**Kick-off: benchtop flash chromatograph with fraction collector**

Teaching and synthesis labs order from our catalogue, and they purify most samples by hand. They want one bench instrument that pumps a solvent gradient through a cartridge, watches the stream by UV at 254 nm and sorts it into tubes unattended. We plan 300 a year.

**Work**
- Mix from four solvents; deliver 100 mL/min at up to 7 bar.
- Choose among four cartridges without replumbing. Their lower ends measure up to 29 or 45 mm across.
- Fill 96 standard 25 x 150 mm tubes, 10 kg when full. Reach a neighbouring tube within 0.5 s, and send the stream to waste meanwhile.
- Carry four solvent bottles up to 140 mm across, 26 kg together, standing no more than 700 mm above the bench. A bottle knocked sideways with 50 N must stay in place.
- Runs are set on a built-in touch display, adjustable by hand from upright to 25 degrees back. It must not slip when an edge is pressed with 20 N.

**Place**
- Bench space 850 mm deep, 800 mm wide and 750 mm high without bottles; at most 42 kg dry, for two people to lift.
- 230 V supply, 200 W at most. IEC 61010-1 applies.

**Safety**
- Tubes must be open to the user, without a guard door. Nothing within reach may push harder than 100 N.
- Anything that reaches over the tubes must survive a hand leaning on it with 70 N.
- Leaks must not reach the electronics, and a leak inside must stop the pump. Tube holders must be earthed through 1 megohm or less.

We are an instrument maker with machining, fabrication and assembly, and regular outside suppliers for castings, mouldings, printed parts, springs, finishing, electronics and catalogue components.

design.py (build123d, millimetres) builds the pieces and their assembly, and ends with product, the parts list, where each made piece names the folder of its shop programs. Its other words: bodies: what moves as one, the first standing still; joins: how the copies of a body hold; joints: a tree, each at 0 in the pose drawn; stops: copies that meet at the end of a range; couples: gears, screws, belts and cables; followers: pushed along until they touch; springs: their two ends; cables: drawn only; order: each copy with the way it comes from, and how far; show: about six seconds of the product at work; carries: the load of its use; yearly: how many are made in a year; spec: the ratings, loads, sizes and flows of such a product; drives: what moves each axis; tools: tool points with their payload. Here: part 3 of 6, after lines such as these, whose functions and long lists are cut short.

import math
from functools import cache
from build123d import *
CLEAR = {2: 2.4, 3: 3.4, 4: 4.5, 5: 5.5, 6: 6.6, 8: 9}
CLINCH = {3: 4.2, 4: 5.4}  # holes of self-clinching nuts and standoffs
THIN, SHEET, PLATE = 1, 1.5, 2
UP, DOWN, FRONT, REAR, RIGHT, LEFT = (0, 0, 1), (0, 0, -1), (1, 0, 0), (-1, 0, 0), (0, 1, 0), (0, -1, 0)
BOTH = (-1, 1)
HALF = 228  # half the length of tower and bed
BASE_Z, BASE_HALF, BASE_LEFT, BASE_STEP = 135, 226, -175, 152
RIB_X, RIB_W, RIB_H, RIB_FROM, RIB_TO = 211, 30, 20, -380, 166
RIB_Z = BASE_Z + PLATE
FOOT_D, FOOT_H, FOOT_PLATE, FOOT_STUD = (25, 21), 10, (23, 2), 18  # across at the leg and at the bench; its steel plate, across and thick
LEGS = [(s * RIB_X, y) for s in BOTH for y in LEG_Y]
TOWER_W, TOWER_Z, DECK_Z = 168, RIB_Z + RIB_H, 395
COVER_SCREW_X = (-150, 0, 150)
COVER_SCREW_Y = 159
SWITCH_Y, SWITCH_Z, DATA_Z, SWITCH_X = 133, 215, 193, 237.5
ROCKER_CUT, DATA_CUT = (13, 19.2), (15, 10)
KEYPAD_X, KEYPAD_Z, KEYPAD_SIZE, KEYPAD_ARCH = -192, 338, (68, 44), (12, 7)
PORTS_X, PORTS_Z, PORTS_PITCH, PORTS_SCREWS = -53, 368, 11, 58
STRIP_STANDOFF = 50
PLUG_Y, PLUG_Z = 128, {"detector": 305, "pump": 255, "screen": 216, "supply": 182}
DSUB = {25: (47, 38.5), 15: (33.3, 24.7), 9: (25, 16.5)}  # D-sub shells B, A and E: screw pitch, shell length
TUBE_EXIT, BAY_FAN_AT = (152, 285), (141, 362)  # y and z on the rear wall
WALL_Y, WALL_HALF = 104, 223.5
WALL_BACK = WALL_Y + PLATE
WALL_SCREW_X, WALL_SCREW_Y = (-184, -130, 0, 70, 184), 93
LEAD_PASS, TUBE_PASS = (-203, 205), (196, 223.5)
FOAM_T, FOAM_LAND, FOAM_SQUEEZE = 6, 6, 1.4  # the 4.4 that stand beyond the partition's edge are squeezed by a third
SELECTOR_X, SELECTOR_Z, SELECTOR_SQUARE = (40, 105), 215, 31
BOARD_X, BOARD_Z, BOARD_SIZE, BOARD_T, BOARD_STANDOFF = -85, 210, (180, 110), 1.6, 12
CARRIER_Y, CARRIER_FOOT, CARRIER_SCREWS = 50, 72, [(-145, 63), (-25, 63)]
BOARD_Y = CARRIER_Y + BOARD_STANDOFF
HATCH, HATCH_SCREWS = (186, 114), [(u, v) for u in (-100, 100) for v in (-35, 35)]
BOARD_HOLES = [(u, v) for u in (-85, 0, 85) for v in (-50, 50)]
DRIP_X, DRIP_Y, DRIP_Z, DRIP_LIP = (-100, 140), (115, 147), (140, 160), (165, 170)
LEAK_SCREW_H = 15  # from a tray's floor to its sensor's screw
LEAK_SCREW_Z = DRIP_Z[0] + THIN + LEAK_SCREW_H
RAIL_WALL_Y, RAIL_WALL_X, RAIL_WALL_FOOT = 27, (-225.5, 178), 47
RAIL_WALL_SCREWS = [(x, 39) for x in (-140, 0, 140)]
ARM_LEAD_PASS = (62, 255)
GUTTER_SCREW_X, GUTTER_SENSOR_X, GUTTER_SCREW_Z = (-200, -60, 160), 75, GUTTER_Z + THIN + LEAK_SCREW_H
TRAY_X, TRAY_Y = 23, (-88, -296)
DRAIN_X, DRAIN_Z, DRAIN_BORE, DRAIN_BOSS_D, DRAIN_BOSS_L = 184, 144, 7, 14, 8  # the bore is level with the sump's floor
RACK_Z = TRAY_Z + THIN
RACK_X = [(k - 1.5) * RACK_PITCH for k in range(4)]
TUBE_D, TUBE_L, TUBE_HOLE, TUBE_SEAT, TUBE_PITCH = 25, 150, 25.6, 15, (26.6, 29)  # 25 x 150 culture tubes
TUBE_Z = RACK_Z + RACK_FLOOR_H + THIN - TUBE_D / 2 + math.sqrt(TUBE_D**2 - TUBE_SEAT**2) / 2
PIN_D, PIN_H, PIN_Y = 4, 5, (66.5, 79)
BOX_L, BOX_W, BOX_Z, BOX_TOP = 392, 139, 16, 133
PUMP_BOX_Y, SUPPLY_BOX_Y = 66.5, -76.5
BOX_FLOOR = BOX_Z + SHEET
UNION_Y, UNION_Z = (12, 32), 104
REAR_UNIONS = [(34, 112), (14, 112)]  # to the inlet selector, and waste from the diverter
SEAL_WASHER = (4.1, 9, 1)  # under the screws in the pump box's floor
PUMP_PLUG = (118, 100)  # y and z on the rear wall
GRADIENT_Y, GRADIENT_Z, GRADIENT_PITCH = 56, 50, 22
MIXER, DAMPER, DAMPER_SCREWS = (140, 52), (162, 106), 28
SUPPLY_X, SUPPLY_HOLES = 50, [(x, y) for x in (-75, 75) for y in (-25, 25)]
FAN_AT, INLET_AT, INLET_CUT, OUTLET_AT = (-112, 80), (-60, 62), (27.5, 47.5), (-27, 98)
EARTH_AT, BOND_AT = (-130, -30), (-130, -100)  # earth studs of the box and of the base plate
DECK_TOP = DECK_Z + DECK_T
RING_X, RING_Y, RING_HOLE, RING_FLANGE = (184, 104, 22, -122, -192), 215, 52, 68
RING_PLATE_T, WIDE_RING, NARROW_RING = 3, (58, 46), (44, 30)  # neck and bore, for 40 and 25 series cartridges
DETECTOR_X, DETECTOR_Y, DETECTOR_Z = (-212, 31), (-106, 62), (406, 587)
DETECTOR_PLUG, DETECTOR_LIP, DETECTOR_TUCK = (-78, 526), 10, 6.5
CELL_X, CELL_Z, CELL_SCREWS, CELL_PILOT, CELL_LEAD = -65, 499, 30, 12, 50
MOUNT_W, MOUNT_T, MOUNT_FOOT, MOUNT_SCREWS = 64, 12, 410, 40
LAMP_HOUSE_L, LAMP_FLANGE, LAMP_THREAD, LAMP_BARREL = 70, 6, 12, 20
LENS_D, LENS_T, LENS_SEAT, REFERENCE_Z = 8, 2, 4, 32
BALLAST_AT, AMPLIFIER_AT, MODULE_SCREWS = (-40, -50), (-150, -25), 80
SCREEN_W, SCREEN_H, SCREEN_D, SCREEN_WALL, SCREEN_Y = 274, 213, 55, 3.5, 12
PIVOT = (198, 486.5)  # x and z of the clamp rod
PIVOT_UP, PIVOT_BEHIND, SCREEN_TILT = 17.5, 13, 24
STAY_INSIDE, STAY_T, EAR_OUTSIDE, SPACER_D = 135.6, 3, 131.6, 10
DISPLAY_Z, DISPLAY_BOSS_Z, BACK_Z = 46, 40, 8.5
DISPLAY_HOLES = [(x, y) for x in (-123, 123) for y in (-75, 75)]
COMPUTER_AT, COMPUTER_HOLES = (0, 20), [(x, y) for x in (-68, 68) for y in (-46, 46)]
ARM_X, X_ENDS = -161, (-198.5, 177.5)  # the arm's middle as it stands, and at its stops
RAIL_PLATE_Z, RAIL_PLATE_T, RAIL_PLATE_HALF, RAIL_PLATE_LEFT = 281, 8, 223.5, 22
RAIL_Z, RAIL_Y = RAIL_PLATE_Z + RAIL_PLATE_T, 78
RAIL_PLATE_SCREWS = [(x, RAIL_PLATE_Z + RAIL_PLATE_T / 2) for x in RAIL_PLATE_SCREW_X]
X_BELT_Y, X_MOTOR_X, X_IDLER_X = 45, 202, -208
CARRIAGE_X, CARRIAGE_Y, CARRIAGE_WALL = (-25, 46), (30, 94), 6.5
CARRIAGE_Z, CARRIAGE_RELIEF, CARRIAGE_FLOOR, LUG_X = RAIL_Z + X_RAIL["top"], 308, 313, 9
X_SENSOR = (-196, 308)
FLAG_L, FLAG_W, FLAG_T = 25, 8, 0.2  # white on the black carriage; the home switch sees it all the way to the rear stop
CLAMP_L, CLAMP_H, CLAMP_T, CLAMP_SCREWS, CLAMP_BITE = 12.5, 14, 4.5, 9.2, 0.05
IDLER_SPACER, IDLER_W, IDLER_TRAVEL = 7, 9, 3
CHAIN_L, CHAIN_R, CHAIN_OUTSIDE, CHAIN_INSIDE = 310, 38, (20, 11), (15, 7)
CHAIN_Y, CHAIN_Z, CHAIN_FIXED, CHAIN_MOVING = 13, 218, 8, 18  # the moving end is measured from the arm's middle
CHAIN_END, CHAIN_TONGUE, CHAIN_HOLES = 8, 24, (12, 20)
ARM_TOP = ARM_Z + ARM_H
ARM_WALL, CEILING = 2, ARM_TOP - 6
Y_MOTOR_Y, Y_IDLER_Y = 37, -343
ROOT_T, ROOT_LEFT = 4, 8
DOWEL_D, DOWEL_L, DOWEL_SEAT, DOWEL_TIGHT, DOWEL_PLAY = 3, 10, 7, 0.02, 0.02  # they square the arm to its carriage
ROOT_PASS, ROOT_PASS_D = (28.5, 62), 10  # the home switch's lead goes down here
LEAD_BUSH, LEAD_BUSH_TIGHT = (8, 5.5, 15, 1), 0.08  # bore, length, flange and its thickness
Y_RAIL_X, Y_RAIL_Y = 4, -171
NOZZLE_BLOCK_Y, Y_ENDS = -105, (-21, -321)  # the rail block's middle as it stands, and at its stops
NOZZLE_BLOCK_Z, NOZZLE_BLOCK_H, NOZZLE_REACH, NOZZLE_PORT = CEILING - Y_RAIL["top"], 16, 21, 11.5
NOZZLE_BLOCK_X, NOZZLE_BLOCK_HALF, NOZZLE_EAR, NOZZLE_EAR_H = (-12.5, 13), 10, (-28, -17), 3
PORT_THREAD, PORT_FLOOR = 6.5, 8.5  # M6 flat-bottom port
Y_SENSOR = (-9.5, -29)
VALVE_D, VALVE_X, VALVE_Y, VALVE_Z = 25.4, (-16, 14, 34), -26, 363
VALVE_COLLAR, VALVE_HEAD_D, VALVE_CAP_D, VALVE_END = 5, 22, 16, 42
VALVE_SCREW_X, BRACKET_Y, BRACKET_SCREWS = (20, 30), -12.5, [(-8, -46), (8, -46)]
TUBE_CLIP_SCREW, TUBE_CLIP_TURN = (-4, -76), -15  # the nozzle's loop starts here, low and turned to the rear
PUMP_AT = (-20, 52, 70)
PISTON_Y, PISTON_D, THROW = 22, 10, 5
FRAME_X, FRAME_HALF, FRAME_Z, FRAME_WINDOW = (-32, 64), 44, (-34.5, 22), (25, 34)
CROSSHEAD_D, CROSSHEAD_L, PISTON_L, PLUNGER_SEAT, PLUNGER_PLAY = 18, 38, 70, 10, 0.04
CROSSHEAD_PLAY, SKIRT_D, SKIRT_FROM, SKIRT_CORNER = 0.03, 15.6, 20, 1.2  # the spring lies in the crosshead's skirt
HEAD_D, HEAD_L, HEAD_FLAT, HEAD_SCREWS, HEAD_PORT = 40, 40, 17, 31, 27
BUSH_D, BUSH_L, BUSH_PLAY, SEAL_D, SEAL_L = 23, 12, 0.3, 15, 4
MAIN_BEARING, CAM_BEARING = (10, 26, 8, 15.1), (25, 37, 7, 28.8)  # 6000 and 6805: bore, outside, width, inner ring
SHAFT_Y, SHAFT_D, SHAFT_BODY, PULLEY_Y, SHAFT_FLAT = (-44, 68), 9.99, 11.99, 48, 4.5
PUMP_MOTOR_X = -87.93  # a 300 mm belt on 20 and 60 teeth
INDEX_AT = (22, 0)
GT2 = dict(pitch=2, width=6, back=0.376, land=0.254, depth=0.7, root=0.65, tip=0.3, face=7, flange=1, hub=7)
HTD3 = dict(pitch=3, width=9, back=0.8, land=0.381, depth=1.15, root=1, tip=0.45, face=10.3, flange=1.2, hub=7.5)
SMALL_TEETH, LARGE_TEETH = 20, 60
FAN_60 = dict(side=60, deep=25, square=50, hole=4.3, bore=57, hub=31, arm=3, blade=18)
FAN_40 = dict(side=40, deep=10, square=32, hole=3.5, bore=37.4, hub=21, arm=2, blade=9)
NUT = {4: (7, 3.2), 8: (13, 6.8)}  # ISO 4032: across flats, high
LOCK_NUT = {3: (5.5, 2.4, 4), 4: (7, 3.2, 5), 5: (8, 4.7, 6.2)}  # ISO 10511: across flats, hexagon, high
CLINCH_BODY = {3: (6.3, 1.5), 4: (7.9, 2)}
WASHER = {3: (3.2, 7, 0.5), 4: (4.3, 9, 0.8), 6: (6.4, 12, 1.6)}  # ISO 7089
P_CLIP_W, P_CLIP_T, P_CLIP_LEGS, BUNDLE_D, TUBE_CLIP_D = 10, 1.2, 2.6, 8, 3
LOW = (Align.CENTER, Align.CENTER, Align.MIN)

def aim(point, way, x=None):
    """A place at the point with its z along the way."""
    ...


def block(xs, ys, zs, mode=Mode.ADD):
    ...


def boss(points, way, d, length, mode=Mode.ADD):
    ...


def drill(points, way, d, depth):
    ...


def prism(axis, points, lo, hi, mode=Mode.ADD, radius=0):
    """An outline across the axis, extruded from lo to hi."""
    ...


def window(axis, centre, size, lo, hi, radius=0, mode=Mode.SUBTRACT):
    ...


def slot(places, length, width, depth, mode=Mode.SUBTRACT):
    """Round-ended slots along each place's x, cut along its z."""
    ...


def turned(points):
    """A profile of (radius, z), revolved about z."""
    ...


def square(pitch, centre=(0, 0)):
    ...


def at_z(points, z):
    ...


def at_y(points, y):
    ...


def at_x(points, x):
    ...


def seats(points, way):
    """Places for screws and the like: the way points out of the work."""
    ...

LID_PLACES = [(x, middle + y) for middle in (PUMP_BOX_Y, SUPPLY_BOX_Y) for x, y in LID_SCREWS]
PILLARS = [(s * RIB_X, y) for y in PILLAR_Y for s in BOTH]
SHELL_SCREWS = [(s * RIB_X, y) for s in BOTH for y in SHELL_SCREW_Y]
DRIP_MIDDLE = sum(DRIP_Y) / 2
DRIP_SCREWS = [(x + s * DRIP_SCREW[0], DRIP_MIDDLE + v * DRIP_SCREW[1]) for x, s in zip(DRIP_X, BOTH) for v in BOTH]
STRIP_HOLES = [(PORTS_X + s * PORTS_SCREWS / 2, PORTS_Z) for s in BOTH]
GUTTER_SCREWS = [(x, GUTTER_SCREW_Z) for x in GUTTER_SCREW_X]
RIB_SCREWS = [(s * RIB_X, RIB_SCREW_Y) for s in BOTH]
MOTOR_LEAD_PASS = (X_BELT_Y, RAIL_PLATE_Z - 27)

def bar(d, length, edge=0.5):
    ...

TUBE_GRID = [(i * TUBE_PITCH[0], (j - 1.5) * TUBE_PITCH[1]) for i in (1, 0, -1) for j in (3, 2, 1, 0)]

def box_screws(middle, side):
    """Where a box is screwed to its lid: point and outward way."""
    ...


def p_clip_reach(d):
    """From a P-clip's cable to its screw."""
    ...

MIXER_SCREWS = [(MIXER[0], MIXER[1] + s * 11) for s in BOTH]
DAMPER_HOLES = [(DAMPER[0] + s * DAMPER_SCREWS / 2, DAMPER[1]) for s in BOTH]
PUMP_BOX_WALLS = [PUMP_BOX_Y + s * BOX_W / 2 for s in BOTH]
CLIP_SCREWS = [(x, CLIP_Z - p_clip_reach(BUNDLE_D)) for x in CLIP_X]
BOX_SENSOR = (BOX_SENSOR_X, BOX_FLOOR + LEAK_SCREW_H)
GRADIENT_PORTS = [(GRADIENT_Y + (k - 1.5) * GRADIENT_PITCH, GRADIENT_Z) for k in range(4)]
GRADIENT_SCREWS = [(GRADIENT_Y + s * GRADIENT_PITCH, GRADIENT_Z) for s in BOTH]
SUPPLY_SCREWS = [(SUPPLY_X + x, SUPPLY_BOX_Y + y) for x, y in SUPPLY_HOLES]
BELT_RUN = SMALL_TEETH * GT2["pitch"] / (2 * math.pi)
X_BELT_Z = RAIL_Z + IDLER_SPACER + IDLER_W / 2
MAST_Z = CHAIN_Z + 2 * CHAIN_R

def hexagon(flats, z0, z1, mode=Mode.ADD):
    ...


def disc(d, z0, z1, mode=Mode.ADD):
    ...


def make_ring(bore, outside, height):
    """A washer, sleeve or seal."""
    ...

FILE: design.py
@cache
def make_set_screw(size, length):
    with BuildPart() as screw:
        disc(size, -length, 0)
        hexagon(size / 2, -2, 0, Mode.SUBTRACT)
    return screw.part


@cache
def make_nut(size, flats, height):
    with BuildPart() as nut:
        hexagon(flats, 0, height)
        Hole(size / 2)
    return nut.part


@cache
def make_lock_nut(size):
    flats, hexagon_h, height = LOCK_NUT[size]
    with BuildPart() as nut:
        hexagon(flats, 0, hexagon_h)
        disc(flats - 0.5, hexagon_h, height)
        Hole(size / 2)
    return nut.part


@cache
def make_clinch_nut(size):
    """Its shank lies in the sheet, below z = 0."""
    d, height = CLINCH_BODY[size]
    with BuildPart() as nut:
        turned([(size / 2, -0.9), (CLINCH[size] / 2, -0.9), (CLINCH[size] / 2, 0), (d / 2, 0), (d / 2, height), (size / 2, height)])
    return nut.part


def make_clinch_stud(length):
    with BuildPart() as stud:  # M4; its head lies flush in the sheet's far face
        turned([(0, 0), (2, 0), (2, length - 0.5), (1.5, length), (0, length)])
    return stud.part


def make_dowel():
    with BuildPart() as dowel:
        bar(DOWEL_D, DOWEL_L, 0.3)
    return dowel.part


def make_tray_pin():
    """Self-clinching; its knurled head lies flush in the sheet, below z = 0."""
    r = PIN_D / 2
    with BuildPart() as pin:
        turned([(0, -THIN), (r + 0.04, -THIN), (r + 0.04, 0), (r, 0), (r, PIN_H - r), (0, PIN_H - r)])
        with Locations((0, 0, PIN_H - r)):
            Sphere(r, arc_size1=0, align=LOW)
    return pin.part


def make_strip_standoff():
    with BuildPart() as standoff:
        bar(6.49, STRIP_STANDOFF, 0.44)  # turned ends, which cut the hexagon's corners
        with BuildSketch():
            RegularPolygon(5.5 / 2, 6, major_radius=False, rotation=30)
        extrude(amount=STRIP_STANDOFF, mode=Mode.INTERSECT)
        for z in (0, STRIP_STANDOFF - 8):
            disc(3, z, z + 8, Mode.SUBTRACT)
    return standoff.part


def make_dome_nut():
    with BuildPart() as nut:  # DIN 1587 M6
        hexagon(10, 0, 5)
        disc(9.5, 5, 7.25)
        with Locations((0, 0, 7.25)):
            Sphere(4.75)
        disc(6, 0, 7.2, Mode.SUBTRACT)
    return nut.part


@cache
def make_standoff(length, stud, flats=5.5):
    """Male and female M3; the stud points down."""
    with BuildPart() as standoff:
        hexagon(flats, 0, length)
        disc(3, -stud, 0)
        disc(3, max(length - 6, 0.8), length, Mode.SUBTRACT)
    return standoff.part


def make_heat_set_insert():
    with BuildPart() as insert:
        disc(4, -5, 0)
        Hole(1.5)
    return insert.part


CLAMP_ROD_L = 300


def make_clamp_rod():
    with BuildPart() as rod:
        disc(6, -CLAMP_ROD_L, 0)
    return rod.part


def make_clamp_knob():
    with BuildPart() as knob:
        with BuildSketch(Plane.XY.offset(8)):
            Circle(14)
            with PolarLocations(19.5, 3):
                Circle(13, mode=Mode.SUBTRACT)
        extrude(amount=12)
        fillet(knob.edges().filter_by(Axis.Z), 1.5)
        disc(12, 0, 8)
        disc(6, 0, 17, Mode.SUBTRACT)
    return knob.part


@cache
def make_rubber_foot(d, height):
    """Self-adhesive; it hangs from z = 0."""
    with BuildPart() as foot:
        turned([(0, 0), (d / 2, 0), (0.42 * d, -height), (0, -height)])
    return foot.part


def make_foot_stud():
    plate, t = FOOT_PLATE
    with BuildPart() as stud:
        turned([(0, -t), (plate / 2, -t), (plate / 2, 0), (3, 0), (3, FOOT_STUD - 0.6), (2.4, FOOT_STUD), (0, FOOT_STUD)])
    return stud.part


def make_foot_rubber():
    (top, sole), (plate, t) = FOOT_D, FOOT_PLATE
    with BuildPart() as foot:
        turned([(0, -t), (plate / 2, -t), (plate / 2, 0), (top / 2, 0), (sole / 2, -FOOT_H), (0, -FOOT_H)])
        fillet(foot.edges().group_by(Axis.Z)[0], 1.5)
    return foot.part


def make_rib_plug():
    with BuildPart() as plug:
        window("Z", (0, 0), (RIB_W, RIB_H), 0, TOWER_W - RIB_TO, 3, Mode.ADD)
        window("Z", (0, 0), (RIB_W - 2 * PLATE, RIB_H - 2 * PLATE), -7, 0, 1, Mode.ADD)
        window("Z", (0, 0), (RIB_W - 7, RIB_H - 7), -7, 0, 1)
    return plug.part


@cache
def make_lead_bush():
    (bore, length, flange, thick), r = LEAD_BUSH, (ROOT_PASS_D + LEAD_BUSH_TIGHT) / 2
    with BuildPart() as bush:
        turned([(bore / 2, thick - length), (r - 0.45, thick - length), (r, thick - length + 0.8), (r, 0), (flange / 2, 0), (flange / 2, thick), (bore / 2 + 0.3, thick), (bore / 2, thick - 0.3)])
    return bush.part


def make_grommet(hole, bore, outside, lip, panel):
    with BuildPart() as grommet:
        boss([(0, 0, -lip), (0, 0, panel)], UP, outside, lip)
        fillet(grommet.edges().filter_by(GeomType.CIRCLE), 0.4 * lip)
        disc(hole, 0, panel)
        Hole(bore / 2)
    return grommet.part


@cache
def make_p_clip(d):
    """Its screw is at the origin, and its cable runs along y."""
    t, reach, knee = P_CLIP_T, p_clip_reach(d), 1 + P_CLIP_T / 2
    loop, axis, upper = (d + t) / 2, d / 2 + t, P_CLIP_LEGS - t / 2
    fall = math.degrees(math.asin((axis - upper - knee) / (loop + knee)))
    bend = (loop + knee) * math.cos(math.radians(fall)) - reach
    with BuildPart() as clip:
        with BuildLine(Plane.XZ) as path:
            Line((5, t / 2), (-reach, t / 2))
            CenterArc((-reach, axis), loop, -90, -270 - fall)
            CenterArc((bend, upper + knee), knee, 180 - fall, 90 + fall)
            Line((bend, upper), (5, upper))
        with BuildSketch(Plane(origin=(5, 0, t / 2), x_dir=RIGHT, z_dir=REAR)):
            Rectangle(P_CLIP_W, t)
        sweep(path=path.line)
        drill([(0, 0, 0)], UP, 4.4, P_CLIP_LEGS)
        fillet(clip.edges().filter_by(Axis.Z).group_by(Axis.X)[-1], 0.4 * P_CLIP_W)
    return clip.part


MOUNT_H = 15


def make_mount_plate():
    with BuildPart() as plate:
        turned([(2, 0), (7.2, 0), (7.2, 1.5), (3.1, 1.5), (3.1, 5), (0, 5), (0, 4), (2, 4)])
    return plate.part


def make_mount_rubber():
    with BuildPart() as rubber:
        disc(15, 1.5, MOUNT_H - 1.5)
        for z in (0, MOUNT_H - 5):
            disc(6.2, z, z + 5, Mode.SUBTRACT)
    return rubber.part


# ---------------------------------------------------------------- bought drive parts


def stepper_case(motor):
    """z = 0 is the mounting face; the shaft points up."""
    side, length, cut = motor["side"], motor["length"], 0.1 * motor["side"]
    outline = lambda c: [(u * (side / 2 - a), v * (side / 2 - b)) for u, v, pair in ((1, 1, 1), (-1, 1, -1), (-1, -1, 1), (1, -1, -1)) for a, b in ((0, c), (c, 0))[::pair]]
    prism("Z", outline(1.5 * cut), -length, 0)
    for span in ((-length, 8 - length), (-motor["deep"] - 3, 0)):
        prism("Z", outline(cut * (motor["hole"] < 5) or 2), *span)
    disc(motor["pilot"], 0, motor["boss"])
    disc(motor["shaft"] + 0.1, 2 - length, motor["boss"], Mode.SUBTRACT)
    drill(at_z(square(motor["square"]), 0), DOWN, motor["hole"], motor["deep"])
    if motor["hole"] > 5:  # the screws' heads lie in the corners
        for u, v in square(motor["square"]):
            window("Z", (u * 1.2, v * 1.2), (19.4, 19.4), -length, -motor["deep"], 4.8)


def stepper_shaft(motor):
    r, reach = motor["shaft"] / 2, motor["reach"]
    disc(2 * r, 2.1 - motor["length"], reach)
    block((r - 0.5, r), (-r, r), (motor["boss"] + 2, reach), Mode.SUBTRACT)


def make_stepper_case(motor):
    with BuildPart() as case:
        stepper_case(motor)
    return case.part


def make_stepper_shaft(motor):
    with BuildPart() as shaft:
        stepper_shaft(motor)
    return shaft.part


def pitch_radius(belt, teeth):
    return teeth * belt["pitch"] / (2 * math.pi)


def toothed_wheel(belt, teeth, z, flange_d):
    """Teeth between two flanges, from z up."""
    r, flange = pitch_radius(belt, teeth) - belt["land"], belt["flange"]
    groove = [(r, -belt["root"]), (r - belt["depth"] - 0.05, -belt["tip"] - 0.1), (r - belt["depth"] - 0.05, belt["tip"] + 0.1), (r, belt["root"])]
    turns = [2 * math.pi * (k + 0.5) / teeth for k in range(teeth)]
    prism("Z", [((d - 0.04) * math.cos(a + w / r), (d - 0.04) * math.sin(a + w / r)) for a in turns for d, w in groove], z + flange, z + flange + belt["face"])
    for start in (z, z + flange + belt["face"]):
        disc(flange_d, start, start + flange)


def make_pulley(belt, teeth, flange_d, hub_d, bore, screw):
    with BuildPart() as pulley:
        disc(hub_d, 0, belt["hub"])
        toothed_wheel(belt, teeth, belt["hub"], flange_d)
        Hole(bore / 2)
        drill([(0, 0, belt["hub"] / 2)], FRONT, screw, hub_d)
    return pulley.part


def make_idler_wheel():
    with BuildPart() as wheel:
        toothed_wheel({**GT2, "flange": 0.8}, SMALL_TEETH, 0.2, 16)
        Hole(3.55)
    return wheel.part


def belt_length(belt, teeth, span):
    r1, r2 = (pitch_radius(belt, n) for n in teeth)
    lean = math.asin((r2 - r1) / span)
    return 2 * span * math.cos(lean) + r1 * (math.pi - 2 * lean) + r2 * (math.pi + 2 * lean)


def make_belt(belt, teeth, span):
    """An endless belt round a wheel at the origin and one at x = span; z = 0 is its middle."""
    r1, r2 = (pitch_radius(belt, n) for n in teeth)
    lean = math.asin((r2 - r1) / span)
    wrap, run, z = r1 * (math.pi / 2 - lean), span * math.cos(lean), -belt["width"] / 2

    def point(s, out):
        """s along the pitch line from the far side of the first wheel."""
        if s < wrap:
            return -(r1 + out) * math.cos(s / r1), (r1 + out) * math.sin(s / r1)
        if s < wrap + run:
            return (s - wrap) * math.cos(lean) - (r1 + out) * math.sin(lean), (s - wrap) * math.sin(lean) + (r1 + out) * math.cos(lean)
        turn = math.pi / 2 + lean - (s - wrap - run) / r2
        return span + (r2 + out) * math.cos(turn), (r2 + out) * math.sin(turn)

    land, tip = -belt["land"], -belt["land"] - belt["depth"]
    tooth = ((-belt["root"], land), (-belt["tip"], tip), (belt["tip"], tip), (belt["root"], land))
    half = [point((k + 0.5) * belt["pitch"] + u, out) for k in range(round(belt_length(belt, teeth, span) / belt["pitch"] / 2)) for u, out in tooth]
    (a, b), (c, d) = point(wrap, belt["back"]), point(wrap + run, belt["back"])
    with BuildPart() as loop:
        with BuildLine(Plane.XY.offset(z)) as back:
            Line((a, b), (c, d))
            ThreePointArc((c, d), (span + r2 + belt["back"], 0), (c, -d))
            Line((c, -d), (a, -b))
            ThreePointArc((a, -b), (-r1 - belt["back"], 0), (a, b))
        inside = Wire.make_polygon([(x, y, z) for x, y in half] + [(x, -y, z) for x, y in half[::-1]])
        extrude(Face(back.wire(), [inside]), amount=belt["width"], dir=UP)
    return loop.part


def make_rail(rail):
    """Along x, standing on z = 0."""
    holes = [((k - (rail["holes"] - 1) / 2) * rail["pitch"], 0) for k in range(rail["holes"])]
    with BuildPart() as guide:
        window("Z", (0, 0), (rail["length"], rail["width"]), 0, rail["height"], 0, Mode.ADD)
        for s in BOTH:
            window("X", (s * rail["width"] / 2, 0.7 * rail["height"]), (1.2, 0.2 * rail["height"]), -rail["length"], rail["length"])
        drill(at_z(holes, 0), UP, CLEAR[rail["screw"]], rail["height"])
        drill(at_z(holes, rail["height"]), DOWN, rail["head"], rail["sink"])
    return guide.part


def block_holes(rail):
    return [(u * rail["square"][0] / 2, v * rail["square"][1] / 2) for u in BOTH for v in BOTH]


def make_rail_block(rail):
    with BuildPart() as runner:
        window("Z", (0, 0), rail["block"], rail["gap"], rail["top"], 0, Mode.ADD)
        window("Z", (0, 0), (rail["length"], rail["width"] + 0.06), 0, rail["height"] + 0.03)
        for s in BOTH:  # the rows of balls
            window("X", (s * rail["width"] / 2, 0.7 * rail["height"]), (1.14, 0.2 * rail["height"] - 0.06), -rail["block"][0] / 2, rail["block"][0] / 2, 0, Mode.ADD)
        drill(at_z(block_holes(rail), rail["top"]), DOWN, rail["screw"], rail["deep"])
    return runner.part


def make_bearing_inner(bearing):
    return make_ring(bearing[0], bearing[3], bearing[2])


def make_bearing_outer(bearing):
    return make_ring(bearing[3] + 0.5, bearing[1], bearing[2])


PLUNGER_L = PISTON_L - SKIRT_FROM + PLUNGER_SEAT

def make_plunger():
    with BuildPart() as plunger:
        turned([(0, 0), (4.7, 0), (PISTON_D / 2, 0.3), (PISTON_D / 2, PLUNGER_L - 1.5), (PISTON_D / 2 - 0.6, PLUNGER_L), (0, PLUNGER_L)])
    return plunger.part


def make_piston_seal():
    """A PTFE jacket, drawn with its lips free; the spring in its groove spreads them."""
    inner, outer = PISTON_D / 2, SEAL_D / 2
    with BuildPart() as seal:
        turned([(inner + 0.1, 0), (outer, 0), (outer + 0.2, SEAL_L - 0.2), (outer - 0.7, SEAL_L - 0.2), (inner + 1.25, 1.8), (inner + 0.6, SEAL_L - 0.2), (inner - 0.25, SEAL_L - 0.2)])
    return seal.part


def make_chain_bracket():
    """The chain hooks on at x = 0; tubes and lead are tied to the tongue."""
    (width, height), half = CHAIN_OUTSIDE, CHAIN_INSIDE[0] / 2
    with BuildPart() as bracket:
        block((0, CHAIN_END), (-width / 2, width / 2), (0, height))
        window("X", (0, height / 2), CHAIN_INSIDE, 0, CHAIN_END)
        block((0, CHAIN_TONGUE), (-half, half), (0, SHEET))
        drill([(x, 0, 0) for x in CHAIN_HOLES], UP, CLEAR[3], SHEET)
    return bracket.part


SENSOR_L, SENSOR_H = 13, 6


def make_optical_sensor():
    """Reflective; it looks along z, and its screw is at the origin."""
    with BuildPart() as sensor:
        block((-3, SENSOR_L), (-3.5, 3.5), (0, 2))
        block((3, SENSOR_L), (-3.5, 3.5), (0, SENSOR_H))
        drill([(0, 0, 0)], UP, CLEAR[2], 2)
        drill([(x, 0, SENSOR_H) for x in (6, 10)], DOWN, 2.5, 0.5)
    return sensor.part


def make_index_spot():
    with BuildPart() as spot:
        disc(10, 0, 0.2)
    return spot.part


def make_home_flag():
    with BuildPart() as flag:
        Box(FLAG_L, FLAG_W, FLAG_T, align=LOW)
    return flag.part


def make_fan_frame(fan):
    """The air leaves past the struts, at z = 0."""
    side, deep, arm = fan["side"], fan["deep"], fan["arm"]
    with BuildPart() as frame:
        window("Z", (0, 0), (side, side), 0, deep, 4, Mode.ADD)
        disc(fan["bore"], 0, deep, Mode.SUBTRACT)
        turned([(0, 0), (fan["hub"] / 2, 0), (fan["hub"] / 2, arm), (4, arm), (4, 0.6 * deep), (0, 0.6 * deep)])
        for size in ((side - 2, 3), (3, side - 2)):
            window("Z", (0, 0), size, 0, arm, 0, Mode.ADD)
        drill(at_z(square(fan["square"]), 0), UP, fan["hole"], deep)
    return frame.part


def make_fan_rotor(fan):
    low, high, root, tip = fan["arm"] + 0.5, fan["deep"] - 0.5, fan["hub"] / 2 - 2, fan["bore"] / 2 - 2
    with BuildPart() as rotor:
        disc(fan["hub"], low, high)
        with Locations(*[Rot(0, 0, k * 360 / 7) * Pos((root + tip) / 2, 0, (low + high) / 2) * Rot(35, 0, 0) for k in range(7)]):
            Box(tip - root, fan["blade"], 1)
        disc(8.1, low, 0.6 * fan["deep"] + 0.05, Mode.SUBTRACT)
    return rotor.part


# ---------------------------------------------------------------- bought fluid parts


def fittings(points, way, length=9, d=7):
    """Ferrule nuts for 3.2 mm tube, as they stand in their ports."""
    boss(points, way, d, length)
    drill([Vector(p) + Vector(way) * length for p in points], tuple(-v for v in way), 3.2, 3)


SELECTOR_FACE, SELECTOR_PORT, SELECTOR_L = 32, 11, 70
SELECTOR_PORTS = [(0, 0)] + [(SELECTOR_PORT * u, SELECTOR_PORT * v) for u, v in ((1, 0), (0, 1), (-1, 0), (0, -1))]


def make_selector_case():
    """z = 0 is the flange; the geared motor lies below it and the ported head above."""
    with BuildPart() as case:
        window("Z", (0, 0), (42, 42), -SELECTOR_L, 0, 5, Mode.ADD)
        disc(34, 0, SELECTOR_FACE)
        fittings(at_z(SELECTOR_PORTS, SELECTOR_FACE), UP)
        drill(at_z(square(SELECTOR_SQUARE), 0), DOWN, 3, 5)
        disc(6.1, -SELECTOR_L, 20, Mode.SUBTRACT)
        disc(26.1, 19.95, 26.05, Mode.SUBTRACT)
    return case.part


def make_selector_rotor():
    with BuildPart() as rotor:
        disc(6, -SELECTOR_L - 4, 20)
        disc(26, 20, 26)
        block((-3, 12), (-1.5, 1.5), (-SELECTOR_L - 4, -SELECTOR_L - 2))  # shows the chosen port
        slot([Pos(SELECTOR_PORT / 2, 0, 25)], SELECTOR_PORT + 2, 2, 1)
    return rotor.part


VALVE_PORT_X, VALVE_ELBOW_Z, VALVE_ELBOW_L = 26, 17, 11


def make_valve_coil():
    with BuildPart() as coil:
        boss([(VALVE_X[0], 0, 0), (VALVE_X[1] - 6, 0, 0)], FRONT, VALVE_D, 6)
        boss([(VALVE_X[0], 0, 0)], FRONT, VALVE_D - 0.6, VALVE_X[1] - VALVE_X[0])
    return coil.part


def make_valve_head():
    r, pad, (_, collar, end) = VALVE_HEAD_D / 2, BRACKET_Y - VALVE_Y, VALVE_X
    with BuildPart() as head:
        boss([(collar, 0, 0)], FRONT, VALVE_D, VALVE_COLLAR)
        boss([(collar, 0, 0)], FRONT, VALVE_HEAD_D, end - collar)
        block((collar + 2, end), (0, pad), (-5, 5))
        drill([(x, pad, 0) for x in VALVE_SCREW_X], LEFT, 3, 6)
        fittings([(VALVE_PORT_X, 0, 1 - r)], DOWN, 12)  # from the detector
        boss([(VALVE_PORT_X, 0, r - 1)], UP, 8, VALVE_ELBOW_Z + 5 - r)
        fittings([(VALVE_PORT_X, 0, VALVE_ELBOW_Z)], REAR, VALVE_ELBOW_L)  # an elbow, to the nozzle
        drill([(VALVE_PORT_X, -r, 0)], RIGHT, 7, 3)
    return head.part


def make_valve_cap():
    """A knurled nut that holds the waste tube."""
    length = VALVE_END - VALVE_X[2]
    with BuildPart() as cap:
        bar(VALVE_CAP_D, length)
        with PolarLocations(VALVE_CAP_D / 2 + 0.3, 12):
            Cylinder(1, length, align=LOW, mode=Mode.SUBTRACT)
        drill([(0, 0, length)], DOWN, 3.2, 3)
    return cap.part


FITTING_GAP, FITTING_HEAD = 1.5, 8


def make_nozzle_fitting():
    """z = 0 is the port's mouth. The ferrule bears on the port's floor, and the head stays clear."""
    with BuildPart() as fitting:
        disc(4.8, -PORT_FLOOR, 0)
        disc(6, 1 - PORT_THREAD, FITTING_GAP)
        fittings([(0, 0, FITTING_GAP)], UP, FITTING_HEAD, 8)
        Hole(0.8)
    return fitting.part


CHECK_VALVE_L = 12


def make_check_valve():
    with BuildPart() as valve:
        disc(10, -7.5, 0)
        hexagon(14, 0, CHECK_VALVE_L)
        Hole(1.25)
    return valve.part


MANIFOLD_D, SOLENOID_TOP = 20, 52


def make_gradient_manifold():
    """x = 0 lies on the box's wall, with the four inlets on the x axis' level."""
    ports = [(y - GRADIENT_Y, 0) for y, _ in GRADIENT_PORTS]
    with BuildPart() as manifold:
        block((0, MANIFOLD_D), (-46, 46), (-12, 12))
        boss([(MANIFOLD_D / 2, y, 12) for y, _ in ports], UP, 19, SOLENOID_TOP - 12)
        fittings(at_x(ports, 0), REAR, 11, 10)
        fittings([(MANIFOLD_D, -40, 0), (MANIFOLD_D, 40, 0)], FRONT, 6)
        drill([(0, y - GRADIENT_Y, 0) for y, _ in GRADIENT_SCREWS], FRONT, 4, 8)
    return manifold.part


MIXER_H, MIXER_PORT_Z, MIXER_TOP = 30, 20, 65


def make_mixer():
    with BuildPart() as mixer:
        window("Z", (0, 0), (30, 34), 0, MIXER_H, 2, Mode.ADD)
        hexagon(22, MIXER_H, MIXER_H + 8)
        disc(20, MIXER_H, MIXER_TOP)  # pressure sensor
        fittings([(-15, s * 9, MIXER_PORT_Z) for s in BOTH], REAR, 6)
        fittings([(0, 17, MIXER_PORT_Z)], RIGHT, 6)
        fittings([(15, 0, MIXER_PORT_Z)], FRONT, 6)  # relief valve
        drill([(0, y - MIXER[1], 0) for _, y in MIXER_SCREWS], UP, 4, 8)
    return mixer.part


DAMPER_H, DAMPER_PORTS = 30, [(0, -10), (0, 10)]


def make_pulse_damper():
    with BuildPart() as damper:  # takes the 0.17 mL by which each stroke runs ahead of the mean flow, so 7 bar peaks at 7.4
        bar(44, DAMPER_H, 1)
        fittings(at_z(DAMPER_PORTS, DAMPER_H), UP, 6)
        drill([(s * DAMPER_SCREWS / 2, 0, 0) for s in BOTH], UP, 4, 8)
    return damper.part


LEAK_SIZE = (10, 14)


def make_leak_sensor():
    """x = 0 lies on a tray's wall, with the screw on the x axis; its prism hangs 0.5 over the floor."""
    (deep, wide), tip = LEAK_SIZE, 0.5 - LEAK_SCREW_H
    with BuildPart() as sensor:
        block((0, deep), (-wide / 2, wide / 2), (-8, 5))
        with Locations((deep / 2, 0, tip)):
            Cone(1, 4, -8 - tip, align=LOW)
        drill([(0, 0, 0)], FRONT, 3, 7)
    return sensor.part


def make_bulkhead_union():
    with BuildPart() as union:
        disc(8, -12, 0)
        hexagon(12, 0, 5)
        disc(9, 5, 14)
        Hole(1.6)
    return union.part


STRIP_PORTS = [((k - 1.5) * PORTS_PITCH, s * PORTS_PITCH / 2) for s in (1, -1) for k in range(4)]
STRIP_T, STRIP_FACE = 3, 15


def make_port_strip():
    """z = 0 lies on the standoffs; the body stands through the side cover's window."""
    with BuildPart() as strip:
        window("Z", (0, 0), (PORTS_SCREWS + 8, 32), 0, STRIP_T, 3, Mode.ADD)
        window("Z", (0, 0), (45, 23), 0, STRIP_FACE, 2, Mode.ADD)
        fittings(at_z(STRIP_PORTS, STRIP_FACE), UP, 7)
        drill([(s * PORTS_SCREWS / 2, 0, 0) for s in BOTH], UP, CLEAR[3], STRIP_T)
        drill(at_z(STRIP_PORTS, 0), UP, 2, STRIP_FACE + 7)
    return strip.part


def make_drain_elbow():
    """The stem points to -z and the outlet to -y."""
    with BuildPart() as elbow:
        disc(10, -10, 0)
        disc(13, 0, 8)
        window("Z", (0, -4), (14, 20), 6, 20, 5, Mode.ADD)
        fillet(elbow.faces().sort_by(Axis.Z)[-1].edges(), 3)
        boss([(0, -14, 13)], LEFT, 10, 9)
        disc(DRAIN_BORE, -10, 16.6, Mode.SUBTRACT)
        drill([(0, 0, 13)], LEFT, DRAIN_BORE - 0.2, 23)
    return elbow.part


CELL_T, PHOTODIODE_L = 12, 32


def make_flow_cell():
    with BuildPart() as cell:
        disc(CELL_PILOT - 0.1, -4, 0)
        bar(44, CELL_T, 1)
        for s in BOTH:
            fittings([(0, s * 21, CELL_T / 2)], (0, s, 0), 7)
        drill([(s * CELL_SCREWS / 2, 0, 0) for s in BOTH], UP, CLEAR[4], CELL_T)
        disc(12, CELL_T - 5, CELL_T, Mode.SUBTRACT)
        disc(3, -4, CELL_T, Mode.SUBTRACT)
    return cell.part


def make_photodiode_head():
    with BuildPart() as head:
        turned([(0, -4), (6, -4), (6, 0), (11, 0), (11, PHOTODIODE_L - 8), (7, PHOTODIODE_L - 6), (7, PHOTODIODE_L), (0, PHOTODIODE_L)])
    return head.part


REFERENCE_L = 16


def make_reference_head():
    with BuildPart() as head:
        turned([(0, -4), (3, -4), (3, 0), (5, 0), (5, REFERENCE_L), (0, REFERENCE_L)])
    return head.part


def make_lens():
    """Its flat face lies on z = 0."""
    r = LENS_D / 2
    with BuildPart() as lens:
        with BuildSketch(Plane.XZ):
            with BuildLine():
                Polyline((0, LENS_T + 1.2), (0, 0), (r, 0), (r, LENS_T))
                TangentArc((0, LENS_T + 1.2), (r, LENS_T), tangent=(1, 0))
            make_face()
        revolve(axis=Axis.Z)
    return lens.part


LAMP_END, LAMP_PINS, LAMP_PIN, LAMP_PLUG_L = LAMP_HOUSE_L + 12, [(-2.5, 0), (2.5, 0)], (2.35, 7), 16


def make_lamp():
    with BuildPart() as lamp:
        turned([(0, 18), (3, 18), (4, 20), (4, LAMP_HOUSE_L - 10), (6, LAMP_HOUSE_L - 10), (6, LAMP_HOUSE_L), (7, LAMP_HOUSE_L), (7, LAMP_END), (0, LAMP_END)])
        boss(at_z(LAMP_PINS, LAMP_END), UP, *LAMP_PIN)
    return lamp.part


def make_lamp_plug():
    with BuildPart() as plug:  # its sprung contacts grip the lamp's pins
        bar(14, LAMP_PLUG_L, 1)
        drill(at_z(LAMP_PINS, 0), UP, LAMP_PIN[0] - 0.04, LAMP_PIN[1] + 1)
    return plug.part


def make_test_tube():
    r = TUBE_D / 2
    with BuildPart() as tube:
        with BuildSketch(Plane.XZ):
            with BuildLine():
                CenterArc((0, r), r, -90, 90)
                CenterArc((0, r), r - 1.1, -90, 90)
                Polyline((r, r), (r, TUBE_L), (r - 1.1, TUBE_L), (r - 1.1, r))
                Line((0, 0), (0, 1.1))
            make_face()
        revolve(axis=Axis.Z)
    return tube.part


# ---------------------------------------------------------------- bought electrical parts

SOCKET_BACK, JACK_POST_H, PLUG_FACE = 12, 4.8, 6.3


def make_dsub_socket(pins):
    """z = 0 is the inner face of its wall, x runs along the shell."""
    pitch, shell = DSUB[pins]
    with BuildPart() as socket:
        window("Z", (0, 0), (pitch + 6, 12.5), -1, 0, 1, Mode.ADD)
        window("Z", (0, 0), (shell, 8), -SOCKET_BACK, PLUG_FACE, 2, Mode.ADD)
        boss([(s * pitch / 2, 0, 0) for s in BOTH], DOWN, 5.5, 4)
        drill([(s * pitch / 2, 0, 0) for s in BOTH], DOWN, 3, 4)
    return socket.part


def plug_length(pins):
    return {25: 54, 15: 46, 9: 44}[pins]


def make_dsub_plug(pins):
    """A moulded hood with two thumb screws; z = 0 lies on the jack posts."""
    (pitch, shell), end = DSUB[pins], plug_length(pins)
    half, neck = pitch / 2, end - 16
    with BuildPart() as plug:
        side = [(half + 4, 0), (half + 4, neck / 2 + 6), (half - 4, neck / 2 + 6), (7, neck)]
        prism("Y", side + [(-x, z) for x, z in side[::-1]], -8, 8, radius=1.5)
        window("Z", (0, 0), (shell + 1, 9), 1 - JACK_POST_H, 0, 2.5, Mode.ADD)
        window("Z", (0, 0), (shell, 8), -JACK_POST_H, 0, 2)
        turned([(0, neck)] + [(r - k * 0.3, neck + 4 * k + dz) for k in range(4) for r, dz in ((5, 0), (5, 1), (6.2, 1), (6.2, 4))] + [(0, end)])
        for s in BOTH:
            boss([(s * half, 0, -3.5)], UP, 3, 4)
            with Locations((s * half, 0, neck / 2 + 6)):
                Cone(3.3, 2.4, end - neck / 2 - 10, align=LOW)
        for s in BOTH:  # grip
            window("Y", (0, neck / 2 - 3), (shell - 4, neck / 2 - 4), *sorted((s * 7.5, s * 8)), 1)
    return plug.part


DC_PLUG_L = 46


def make_dc_socket():
    """z = 0 is the outer face of its wall."""
    with BuildPart() as socket:
        turned([(0, -14), (5, -14), (5, -11), (8, -11), (8, 0), (9.5, 0), (9.5, 2), (8, 2), (8, 9), (0, 9)])
    return socket.part


def make_dc_plug():
    with BuildPart() as plug:
        turned([(8, 3), (10, 3), (10, 14), (8.5, 15), (8.5, 32), (5, 38), (4.5, DC_PLUG_L), (0, DC_PLUG_L), (0, 9), (8, 9)])
    return plug.part


def snap_body(size, depth, panel):
    """The body of a snap-in part behind z = 0, with a wedge at each end."""
    window("Z", (0, 0), (size[0] - 0.3, size[1] - 0.3), -depth, 0, 0, Mode.ADD)
    for s in BOTH:
        end = s * (size[0] / 2 - 0.2)
        prism("Y", [(end, -panel), (end + s * 0.6, -panel), (end, -panel - 5)], -size[1] / 5, size[1] / 5)


ROCKER_BACK, ROCKER_TILT, ROCKER_PIVOT = 20, 10, (0, 0, 1)


def make_rocker_housing():
    with BuildPart() as housing:
        window("Z", (0, 0), (21, 15), 0, 2, 1, Mode.ADD)
        snap_body(ROCKER_CUT[::-1], 12.5, PLATE)
        window("Z", (0, 0), (16.9, 11.3), -4.6, 2)
        drill([(0, -6.1, 1)], RIGHT, 1.3, 12.2)
        for x in (0, 7):
            window("Z", (x, 0), (0.8, 4.8), -ROCKER_BACK, -12.5, 0, Mode.ADD)
    return housing.part


def make_rocker():
    """Its pivot is the y axis."""
    with BuildPart() as rocker:
        prism("Y", [(0, 1.3), (7.8, 2.7), (7.9, -2), (-7.9, -2), (-7.8, 2.7)], -5.5, 5.5)
        boss([(0, -6.05, 0)], RIGHT, 1.2, 12.1)
    return rocker.part


def make_data_socket():
    with BuildPart() as socket:
        window("Z", (0, 0), (17.5, 12.5), 0, 1.5, 1, Mode.ADD)
        snap_body(DATA_CUT, ROCKER_BACK, PLATE)
        window("Z", (0, 0), (12.3, 4.8), -8, 1.5)  # USB type A
    return socket.part


INLET_BODY, INLET_BACK, MAINS_TILT, MAINS_PIVOT = 24, 32, 9, (0, 14, 2)
INLET_PINS = {"live": (7, -15.5), "neutral": (-7, -15.5), "earth": (0, -11.5)}
SWITCH_TABS = {"live": [(4, 10.5), (4, 17.5)], "neutral": [(-4, 10.5), (-4, 17.5)]}


def make_mains_inlet():
    with BuildPart() as inlet:
        window("Z", (0, 0), (31, 51.5), 0, 3, 2, Mode.ADD)
        snap_body(INLET_CUT, INLET_BODY, SHEET)
        prism("Z", [(-12, -21.5), (12, -21.5), (12, -10), (7.5, -5.5), (-7.5, -5.5), (-12, -10)], -14, 3, Mode.SUBTRACT)  # IEC C14
        window("Z", (0, 0.3), (24, 8), 1.5, 3)
        window("Z", (0, 0.3), (23, 7), 1.5, 3, 0, Mode.ADD)  # fuse drawer
        window("Z", MAINS_PIVOT, (19.2, 13), -6, 3)  # the rocker's well
        for at in INLET_PINS.values():
            window("Z", at, (2, 4), -14, 1.5, 0, Mode.ADD)
        for at in [*INLET_PINS.values(), *SWITCH_TABS["live"], *SWITCH_TABS["neutral"]]:
            window("Z", at, (0.8, 4.8), -INLET_BACK, -INLET_BODY, 0, Mode.ADD)
    return inlet.part


def make_mains_rocker():
    with BuildPart() as rocker:
        prism("Y", [(-8.8, 3.2), (0, 1.8), (8.8, 3.2), (8.2, -3), (-8.2, -3)], -6.3, 6.3)
    return rocker.part


SUPPLY_SIZE = (215, 115, 30)


def make_power_supply():
    (length, width, height), rear = SUPPLY_SIZE, -SUPPLY_SIZE[0] / 2
    with BuildPart() as supply:
        window("Z", (0, 0), (length, width), 0, height, 0, Mode.ADD)
        block((rear, rear + 15), (-45, 45), (18, height), Mode.SUBTRACT)  # terminals
        drill([(rear + 7, 9.5 * k, 18) for k in range(-4, 5)], DOWN, 6, 2)
        drill(at_z(SUPPLY_HOLES, 0), UP, 4, 4)
    return supply.part


RING_T = 0.8


def make_ring_terminal():
    with BuildPart() as terminal:
        disc(8, 0, RING_T)
        block((0, 9), (-2, 2), (0, RING_T))
        boss([(8, 0, 2)], FRONT, 4, 9)
        Hole(2.15)
    return terminal.part


MODULE_H = 26


def make_detector_module(width):
    """A potted module with two tapped holes below."""
    with BuildPart() as module:
        window("Z", (0, 0), (width, MODULE_SCREWS + 10), 0, MODULE_H, 2, Mode.ADD)
        drill([(0, s * MODULE_SCREWS / 2, 0) for s in BOTH], UP, 3, 6)
    return module.part


def make_keypad():
    (x, y), (crown, arch) = [v / 2 for v in KEYPAD_SIZE], KEYPAD_ARCH
    with BuildPart() as keypad:
        with BuildSketch() as outline:
            with BuildLine():
                ThreePointArc((-x, y - crown), (0, y), (x, y - crown))
                Line((x, y - crown), (x, -y))
                ThreePointArc((x, -y), (0, arch - y), (-x, -y))
                Line((-x, -y), (-x, y - crown))
            make_face()
            fillet(outline.vertices(), 6)
        extrude(amount=1.5)
        boss([(s * 15, 0, 1.5) for s in BOTH], UP, 12, 0.8)
    return keypad.part


DISPLAY_T, DISPLAY_EAR = 9, 1.5
COMPUTER_H, COMPUTER_Z = 20, BACK_Z + PLATE


def make_display():
    with BuildPart() as display:
        window("Z", (0, 0), (234, 176), DISPLAY_Z - DISPLAY_T, DISPLAY_Z, 1, Mode.ADD)
        for y in {y for _, y in DISPLAY_HOLES}:
            window("Z", (0, y), (256, 12), DISPLAY_BOSS_Z - DISPLAY_EAR, DISPLAY_BOSS_Z, 2, Mode.ADD)
        drill(at_z(DISPLAY_HOLES, DISPLAY_BOSS_Z), DOWN, CLEAR[3], DISPLAY_EAR)
    return display.part


def make_computer():
    with BuildPart() as computer:
        window("Z", (0, 0), (146, 102), 0, 8, 2, Mode.ADD)
        for k in range(-4, 5):
            window("Z", (8 * k, 10), (2, 60), 8, COMPUTER_H, 0, Mode.ADD)
        block((-60, 60), (-51, -36), (8, COMPUTER_H))  # connectors
        drill(at_z(COMPUTER_HOLES, 0), UP, 3, 6)
    return computer.part


# ---------------------------------------------------------------- where everything stands


def within(frame, places):
    return [frame * place for place in places]


def point_in(frame, point):
    return [round(v, 3) for v in (frame * Pos(point)).position]


def way_in(frame, way):
    return [round(v, 5) for v in (frame * Pos(way)).position - frame.position]


FLIP = Rot(180, 0, 0)
FRONT_PANEL = aim((HALF, TOWER_W / 2, 0), FRONT, RIGHT)
ROCKER = aim((SWITCH_X, SWITCH_Y, SWITCH_Z), FRONT, UP)
BOARD = aim((BOARD_X, BOARD_Y, BOARD_Z), RIGHT)
CARRIER = BOARD * Pos(0, 0, -BOARD_STANDOFF)
HATCH_COVER = aim((BOARD_X, WALL_BACK, BOARD_Z), RIGHT)
SELECTORS = [aim((x, WALL_Y, SELECTOR_Z), RIGHT, REAR) for x in SELECTOR_X]
STRIP = aim((PORTS_X, WALL_BACK + STRIP_STANDOFF, PORTS_Z), RIGHT, REAR)
DRIP_ENDS = [Pos(x, DRIP_MIDDLE, RIB_Z) * Rot(0, 0, turn) for x, turn in zip(DRIP_X, (180, 0))]
LEAK_SENSORS = [Pos(DRIP_X[0], DRIP_MIDDLE, LEAK_SCREW_Z), Pos(GUTTER_SENSOR_X, RAIL_WALL_Y - THIN, GUTTER_SCREW_Z) * Rot(0, 0, -90),
                Pos(BOX_SENSOR[0], PUMP_BOX_WALLS[0] + SHEET, BOX_SENSOR[1]) * Rot(0, 0, 90)]  # drip tray, gutter, pump box
PARTITION_SEALS = [aim((0, WALL_BACK, 0), RIGHT, REAR), aim((0, WALL_BACK + FOAM_T, 0), LEFT)]
WALL_GROMMETS = seats(at_y([TUBE_PASS], WALL_Y) + at_y([ARM_LEAD_PASS], RAIL_WALL_Y), RIGHT) + seats(at_x([MOTOR_LEAD_PASS], RAIL_WALL_X[1]), REAR)
BUNDLE_CLIPS = [aim(p, RIGHT, DOWN) for p in at_y(CLIP_SCREWS, PUMP_BOX_WALLS[0] + SHEET)]
BAY_FAN = aim((SHEET - HALF, *BAY_FAN_AT), FRONT)
LIDS = [Pos(0, PUMP_BOX_Y, BASE_Z), Pos(0, SUPPLY_BOX_Y, BASE_Z) * Rot(0, 0, 180)]
FAN = aim((SHEET - BOX_L / 2, *FAN_AT), FRONT)
INLET = aim((-BOX_L / 2, *INLET_AT), REAR, LEFT)
EARTH, BOND = Pos(*EARTH_AT, BOX_FLOOR), aim((*BOND_AT, BASE_Z), DOWN, RIGHT)
# The inlet's earth has the lowest ring and a nut of its own; the next two lead to the supply and to the base plate. The powder is masked round both studs.
EARTH_RINGS = [EARTH * Pos(0, 0, z) * Rot(0, 0, turn) for z, turn in ((0, -90), (RING_T + NUT[4][1], -45), (2 * RING_T + NUT[4][1], -135))] + [BOND]
DC_SOCKETS = [aim((-HALF, PLUG_Y, PLUG_Z["supply"]), REAR), aim((-BOX_L / 2, *OUTLET_AT), REAR)]
WIDE_SOCKETS = [aim((SHEET - HALF, PLUG_Y, PLUG_Z["detector"]), REAR, UP), aim((DETECTOR_X[0] + SHEET, *DETECTOR_PLUG), REAR, UP)]
NARROW_SOCKETS = [aim((SHEET - HALF, PLUG_Y, PLUG_Z["screen"]), REAR, UP)]
PUMP_SOCKETS = [aim((SHEET - HALF, PLUG_Y, PLUG_Z["pump"]), REAR, UP), aim((SHEET - BOX_L / 2, *PUMP_PLUG), REAR, UP)]
JACK_POSTS = [socket * Pos(s * DSUB[pins][0] / 2, 0, SHEET) for pins, sockets in ((25, WIDE_SOCKETS), (9, NARROW_SOCKETS), (15, PUMP_SOCKETS)) for socket in sockets for s in BOTH]
PLUGGED = Pos(0, 0, PLUG_FACE)
UNIONS = seats([(BOX_L / 2, y, UNION_Z) for y in UNION_Y], FRONT) + seats(at_x(REAR_UNIONS, -BOX_L / 2), REAR)

RACKS = [Pos(TRAY_X + x, y, RACK_Z) for y in TRAY_Y for x in RACK_X]
TUBES = [Pos(TRAY_X + RACK_X[3] + x, TRAY_Y[0] + y, TUBE_Z) for x, y in TUBE_GRID] + [Pos(TRAY_X + RACK_X[2] + x, TRAY_Y[0] + y, TUBE_Z) for x, y in TUBE_GRID[:3]]
RING_PLATES = [Pos(RING_X[k], RING_Y, DECK_TOP) for k in (0, 1, 4)]
NARROW_RINGS = [RING_PLATES[0] * Pos(0, 0, RING_PLATE_T), Pos(RING_X[3], RING_Y, DECK_TOP)]
WIDE_RINGS = [place * Pos(0, 0, RING_PLATE_T) for place in RING_PLATES[1:]]

CELL_MOUNT = aim((CELL_X, DETECTOR_Y[1], CELL_Z), RIGHT, REAR)
CELL = CELL_MOUNT * Pos(0, 0, MOUNT_T)
LAMP = aim((CELL_X, DETECTOR_Y[1] - SHEET, CELL_Z), LEFT)
REFERENCE = LAMP * aim((-LAMP_BARREL / 2, 0, REFERENCE_Z), REAR)

SCREEN = Pos(PIVOT[0], SCREEN_Y, PIVOT[1]) * Rot(0, -SCREEN_TILT, 0) * aim((0, 0, 0), FRONT, RIGHT) * Pos(0, -PIVOT_UP, PIVOT_BEHIND)
STAY_OUTSIDE = STAY_INSIDE + STAY_T
CLAMP_SIDES = [aim((PIVOT[0], SCREEN_Y, PIVOT[1]), way) for way in (LEFT, RIGHT)]
CLAMP_FACE = STAY_OUTSIDE + WASHER[6][2]
BACK_STANDOFF = DISPLAY_BOSS_Z - DISPLAY_EAR - COMPUTER_Z

ARM = Pos(ARM_X, 0, 0)
X_MOTOR = Pos(X_MOTOR_X, X_BELT_Y, RAIL_PLATE_Z) * Rot(0, 0, -90)
X_PULLEY = X_MOTOR * Pos(0, 0, RAIL_PLATE_T)
X_CLAMP = ARM * aim((LUG_X, X_BELT_Y - BELT_RUN + GT2["land"] - CLAMP_BITE, X_BELT_Z), LEFT)
HOME_FLAG = ARM * aim((CARRIAGE_X[0] + FLAG_L / 2, CARRIAGE_Y[1], X_SENSOR[1]), RIGHT)
CHAIN_BRACKETS = [Pos(CHAIN_FIXED, CHAIN_Y, CHAIN_Z), ARM * Pos(CHAIN_MOVING, CHAIN_Y, MAST_Z)]
Y_MOTOR = ARM * aim((0, Y_MOTOR_Y, ARM_TOP + ROOT_T), DOWN, RIGHT)
Y_PULLEY = Y_MOTOR * Pos(0, 0, ARM_TOP + ROOT_T - CEILING)
Y_BELT_Z = CEILING - IDLER_SPACER - IDLER_W / 2
Y_GUIDE = ARM * aim((Y_RAIL_X, 0, CEILING), DOWN, RIGHT)
IDLERS = [Pos(X_IDLER_X, X_BELT_Y, RAIL_Z), ARM * aim((0, Y_IDLER_Y, CEILING), DOWN)]
IDLER_WASHERS = [aim((X_IDLER_X, X_BELT_Y, RAIL_PLATE_Z), DOWN), ARM * Pos(0, Y_IDLER_Y, ARM_TOP)]
NOZZLE_BLOCK = ARM * Pos(0, NOZZLE_BLOCK_Y, NOZZLE_BLOCK_Z)
NOZZLE = NOZZLE_BLOCK * Pos(0, -NOZZLE_REACH, -NOZZLE_BLOCK_H)
NOZZLE_INLET = NOZZLE_BLOCK * aim((NOZZLE_EAR[0], -NOZZLE_REACH, -NOZZLE_PORT), REAR)
VALVE = ARM * Pos(0, VALVE_Y, VALVE_Z)
TUBE_CLIP = ARM * Pos(*TUBE_CLIP_SCREW, ARM_TOP) * Rot(0, 0, TUBE_CLIP_TURN)

PUMP = Pos(PUMP_AT)
CAMSHAFT = PUMP * aim((0, 0, 0), RIGHT, UP)
ECCENTRICS = [PUMP * aim((0, s * (PISTON_Y - CAM_BEARING[2] / 2), s * THROW), (0, s, 0), (0, 0, s)) for s in (1, -1)]
MAIN_BEARINGS = [PUMP * aim((0, s * FRAME_HALF, 0), (0, -s, 0)) for s in (1, -1)]
BORES = [PUMP * aim((0, s * PISTON_Y, 0), FRONT, RIGHT) for s in (1, -1)]
HEADS = [bore * Pos(0, 0, FRAME_X[1]) for bore in BORES]
VALVE_SEATS = [head * aim((0, s * HEAD_FLAT, HEAD_PORT), (0, s, 0)) for s in BOTH for head in HEADS]  # two inlets, then two outlets
PUMP_MOTOR = PUMP * aim((PUMP_MOTOR_X, FRAME_HALF, 0), RIGHT, UP)
PUMP_PULLEY, CAM_PULLEY = PUMP_MOTOR * Pos(0, 0, PULLEY_Y - FRAME_HALF), CAMSHAFT * Pos(0, 0, PULLEY_Y)
PUMP_BELT_Y = PULLEY_Y + HTD3["hub"] + HTD3["flange"] + HTD3["face"] / 2
MANIFOLD = Pos(SHEET - BOX_L / 2, GRADIENT_Y, GRADIENT_Z)
MIXER_PLACE, DAMPER_PLACE = Pos(*MIXER, BOX_FLOOR), Pos(*DAMPER, BOX_FLOOR)
SENSORS = [aim((X_SENSOR[0], WALL_Y, X_SENSOR[1]), LEFT, REAR), ARM * aim((*Y_SENSOR, CEILING), DOWN, RIGHT), PUMP * aim((INDEX_AT[0], FRAME_HALF, INDEX_AT[1] + 12), RIGHT, DOWN)]


def set_screw_place(pulley, belt, flat, length):
    return pulley * aim((flat + length, 0, belt["hub"] / 2), FRONT)


CAP, BUTTON = "ISO4762", "ISO7380"
# The screws of the pump, the pulleys and both axes are set with thread-locking adhesive.
SCREWS = {  # standard, size, length, places
    "Leg screw": (CAP, 6, 16, seats(at_z(LEGS, RIB_Z + PLATE), UP)),
    "Bed screw": (CAP, 4, 10, seats(at_z(PILLARS, TOWER_Z - PLATE), DOWN)),
    "Shell screw": (CAP, 4, 6, seats(at_z(SHELL_SCREWS, TOWER_Z - PLATE), DOWN)),
    "Partition screw": (BUTTON, 4, 8, seats([(x, WALL_SCREW_Y, BASE_Z) for x in WALL_SCREW_X], DOWN)),
    "Rib screw": (CAP, 4, 8, seats(at_z(RIB_SCREWS, RIB_Z + PLATE), UP)),
    "Wall foot screw": (BUTTON, 4, 8, seats(at_z(RAIL_WALL_SCREWS, BASE_Z), DOWN)),
    "Wall head screw": (BUTTON, 4, 12, seats(at_y(RAIL_PLATE_SCREWS, RAIL_WALL_Y), LEFT)),
    "Gutter screw": (BUTTON, 3, 6, seats(at_y(GUTTER_SCREWS, RAIL_WALL_Y - THIN), LEFT)),
    "Cover screw": (BUTTON, 3, 6, seats([(x, COVER_SCREW_Y + 1, TOWER_Z - PLATE) for x in COVER_SCREW_X], DOWN)),
    "Strip screw": (BUTTON, 3, 6, [STRIP * Pos(s * PORTS_SCREWS / 2, 0, STRIP_T) for s in BOTH]),

    "Standoff screw": (BUTTON, 3, 6, seats(at_y(STRIP_HOLES, WALL_Y), LEFT)),
    "Board screw": (BUTTON, 3, 6, within(BOARD, seats(at_z(BOARD_HOLES, BOARD_T), UP))),
    "Carrier screw": (BUTTON, 4, 8, seats(at_z(CARRIER_SCREWS, BASE_Z), DOWN)),
    "Hatch screw": (BUTTON, 3, 6, within(HATCH_COVER, seats(at_z(HATCH_SCREWS, PLATE), UP))),
    "Drip tray screw": (BUTTON, 3, 5, seats(at_z(DRIP_SCREWS, RIB_Z + THIN), UP)),
    "Leak sensor screw": (BUTTON, 3, 6, [place * aim((-grip, 0, 0), REAR) for place, grip in zip(LEAK_SENSORS, (THIN, THIN + PLATE, SHEET))]),
    "Clip screw": (BUTTON, 4, 12, seats(at_y(CLIP_SCREWS, PUMP_BOX_WALLS[0]), LEFT)),
    "Tube clip screw": (BUTTON, 4, 8, [TUBE_CLIP * Pos(0, 0, P_CLIP_LEGS)]),
    "Bay fan screw": (BUTTON, 3, 16, seats(at_x(square(FAN_40["square"], BAY_FAN_AT), -HALF), REAR)),
    "Selector screw": (CAP, 3, 6, [place * Pos(x, y, PLATE) for place in SELECTORS for x, y in square(SELECTOR_SQUARE)]),
    "Lid screw": (CAP, 3, 5, seats(at_z(LID_PLACES, BASE_Z - SHEET), DOWN)),
    "Box screw": (BUTTON, 3, 6, [aim(*screw) for screw in box_screws(PUMP_BOX_Y, 1) + box_screws(SUPPLY_BOX_Y, -1)]),
    "Supply screw": (CAP, 4, 5, seats(at_z(SUPPLY_SCREWS, BOX_Z), DOWN)),
    "Fan screw": (BUTTON, 4, 35, seats(at_x(square(FAN_60["square"], FAN_AT), -BOX_L / 2), REAR)),
    "Manifold screw": (BUTTON, 4, 8, seats(at_x(GRADIENT_SCREWS, -BOX_L / 2), REAR)),
    "Mixer screw": (BUTTON, 4, 8, seats(at_z(MIXER_SCREWS, BOX_Z - SEAL_WASHER[2]), DOWN)),
    "Damper screw": (BUTTON, 4, 8, seats(at_z(DAMPER_HOLES, BOX_Z - SEAL_WASHER[2]), DOWN)),
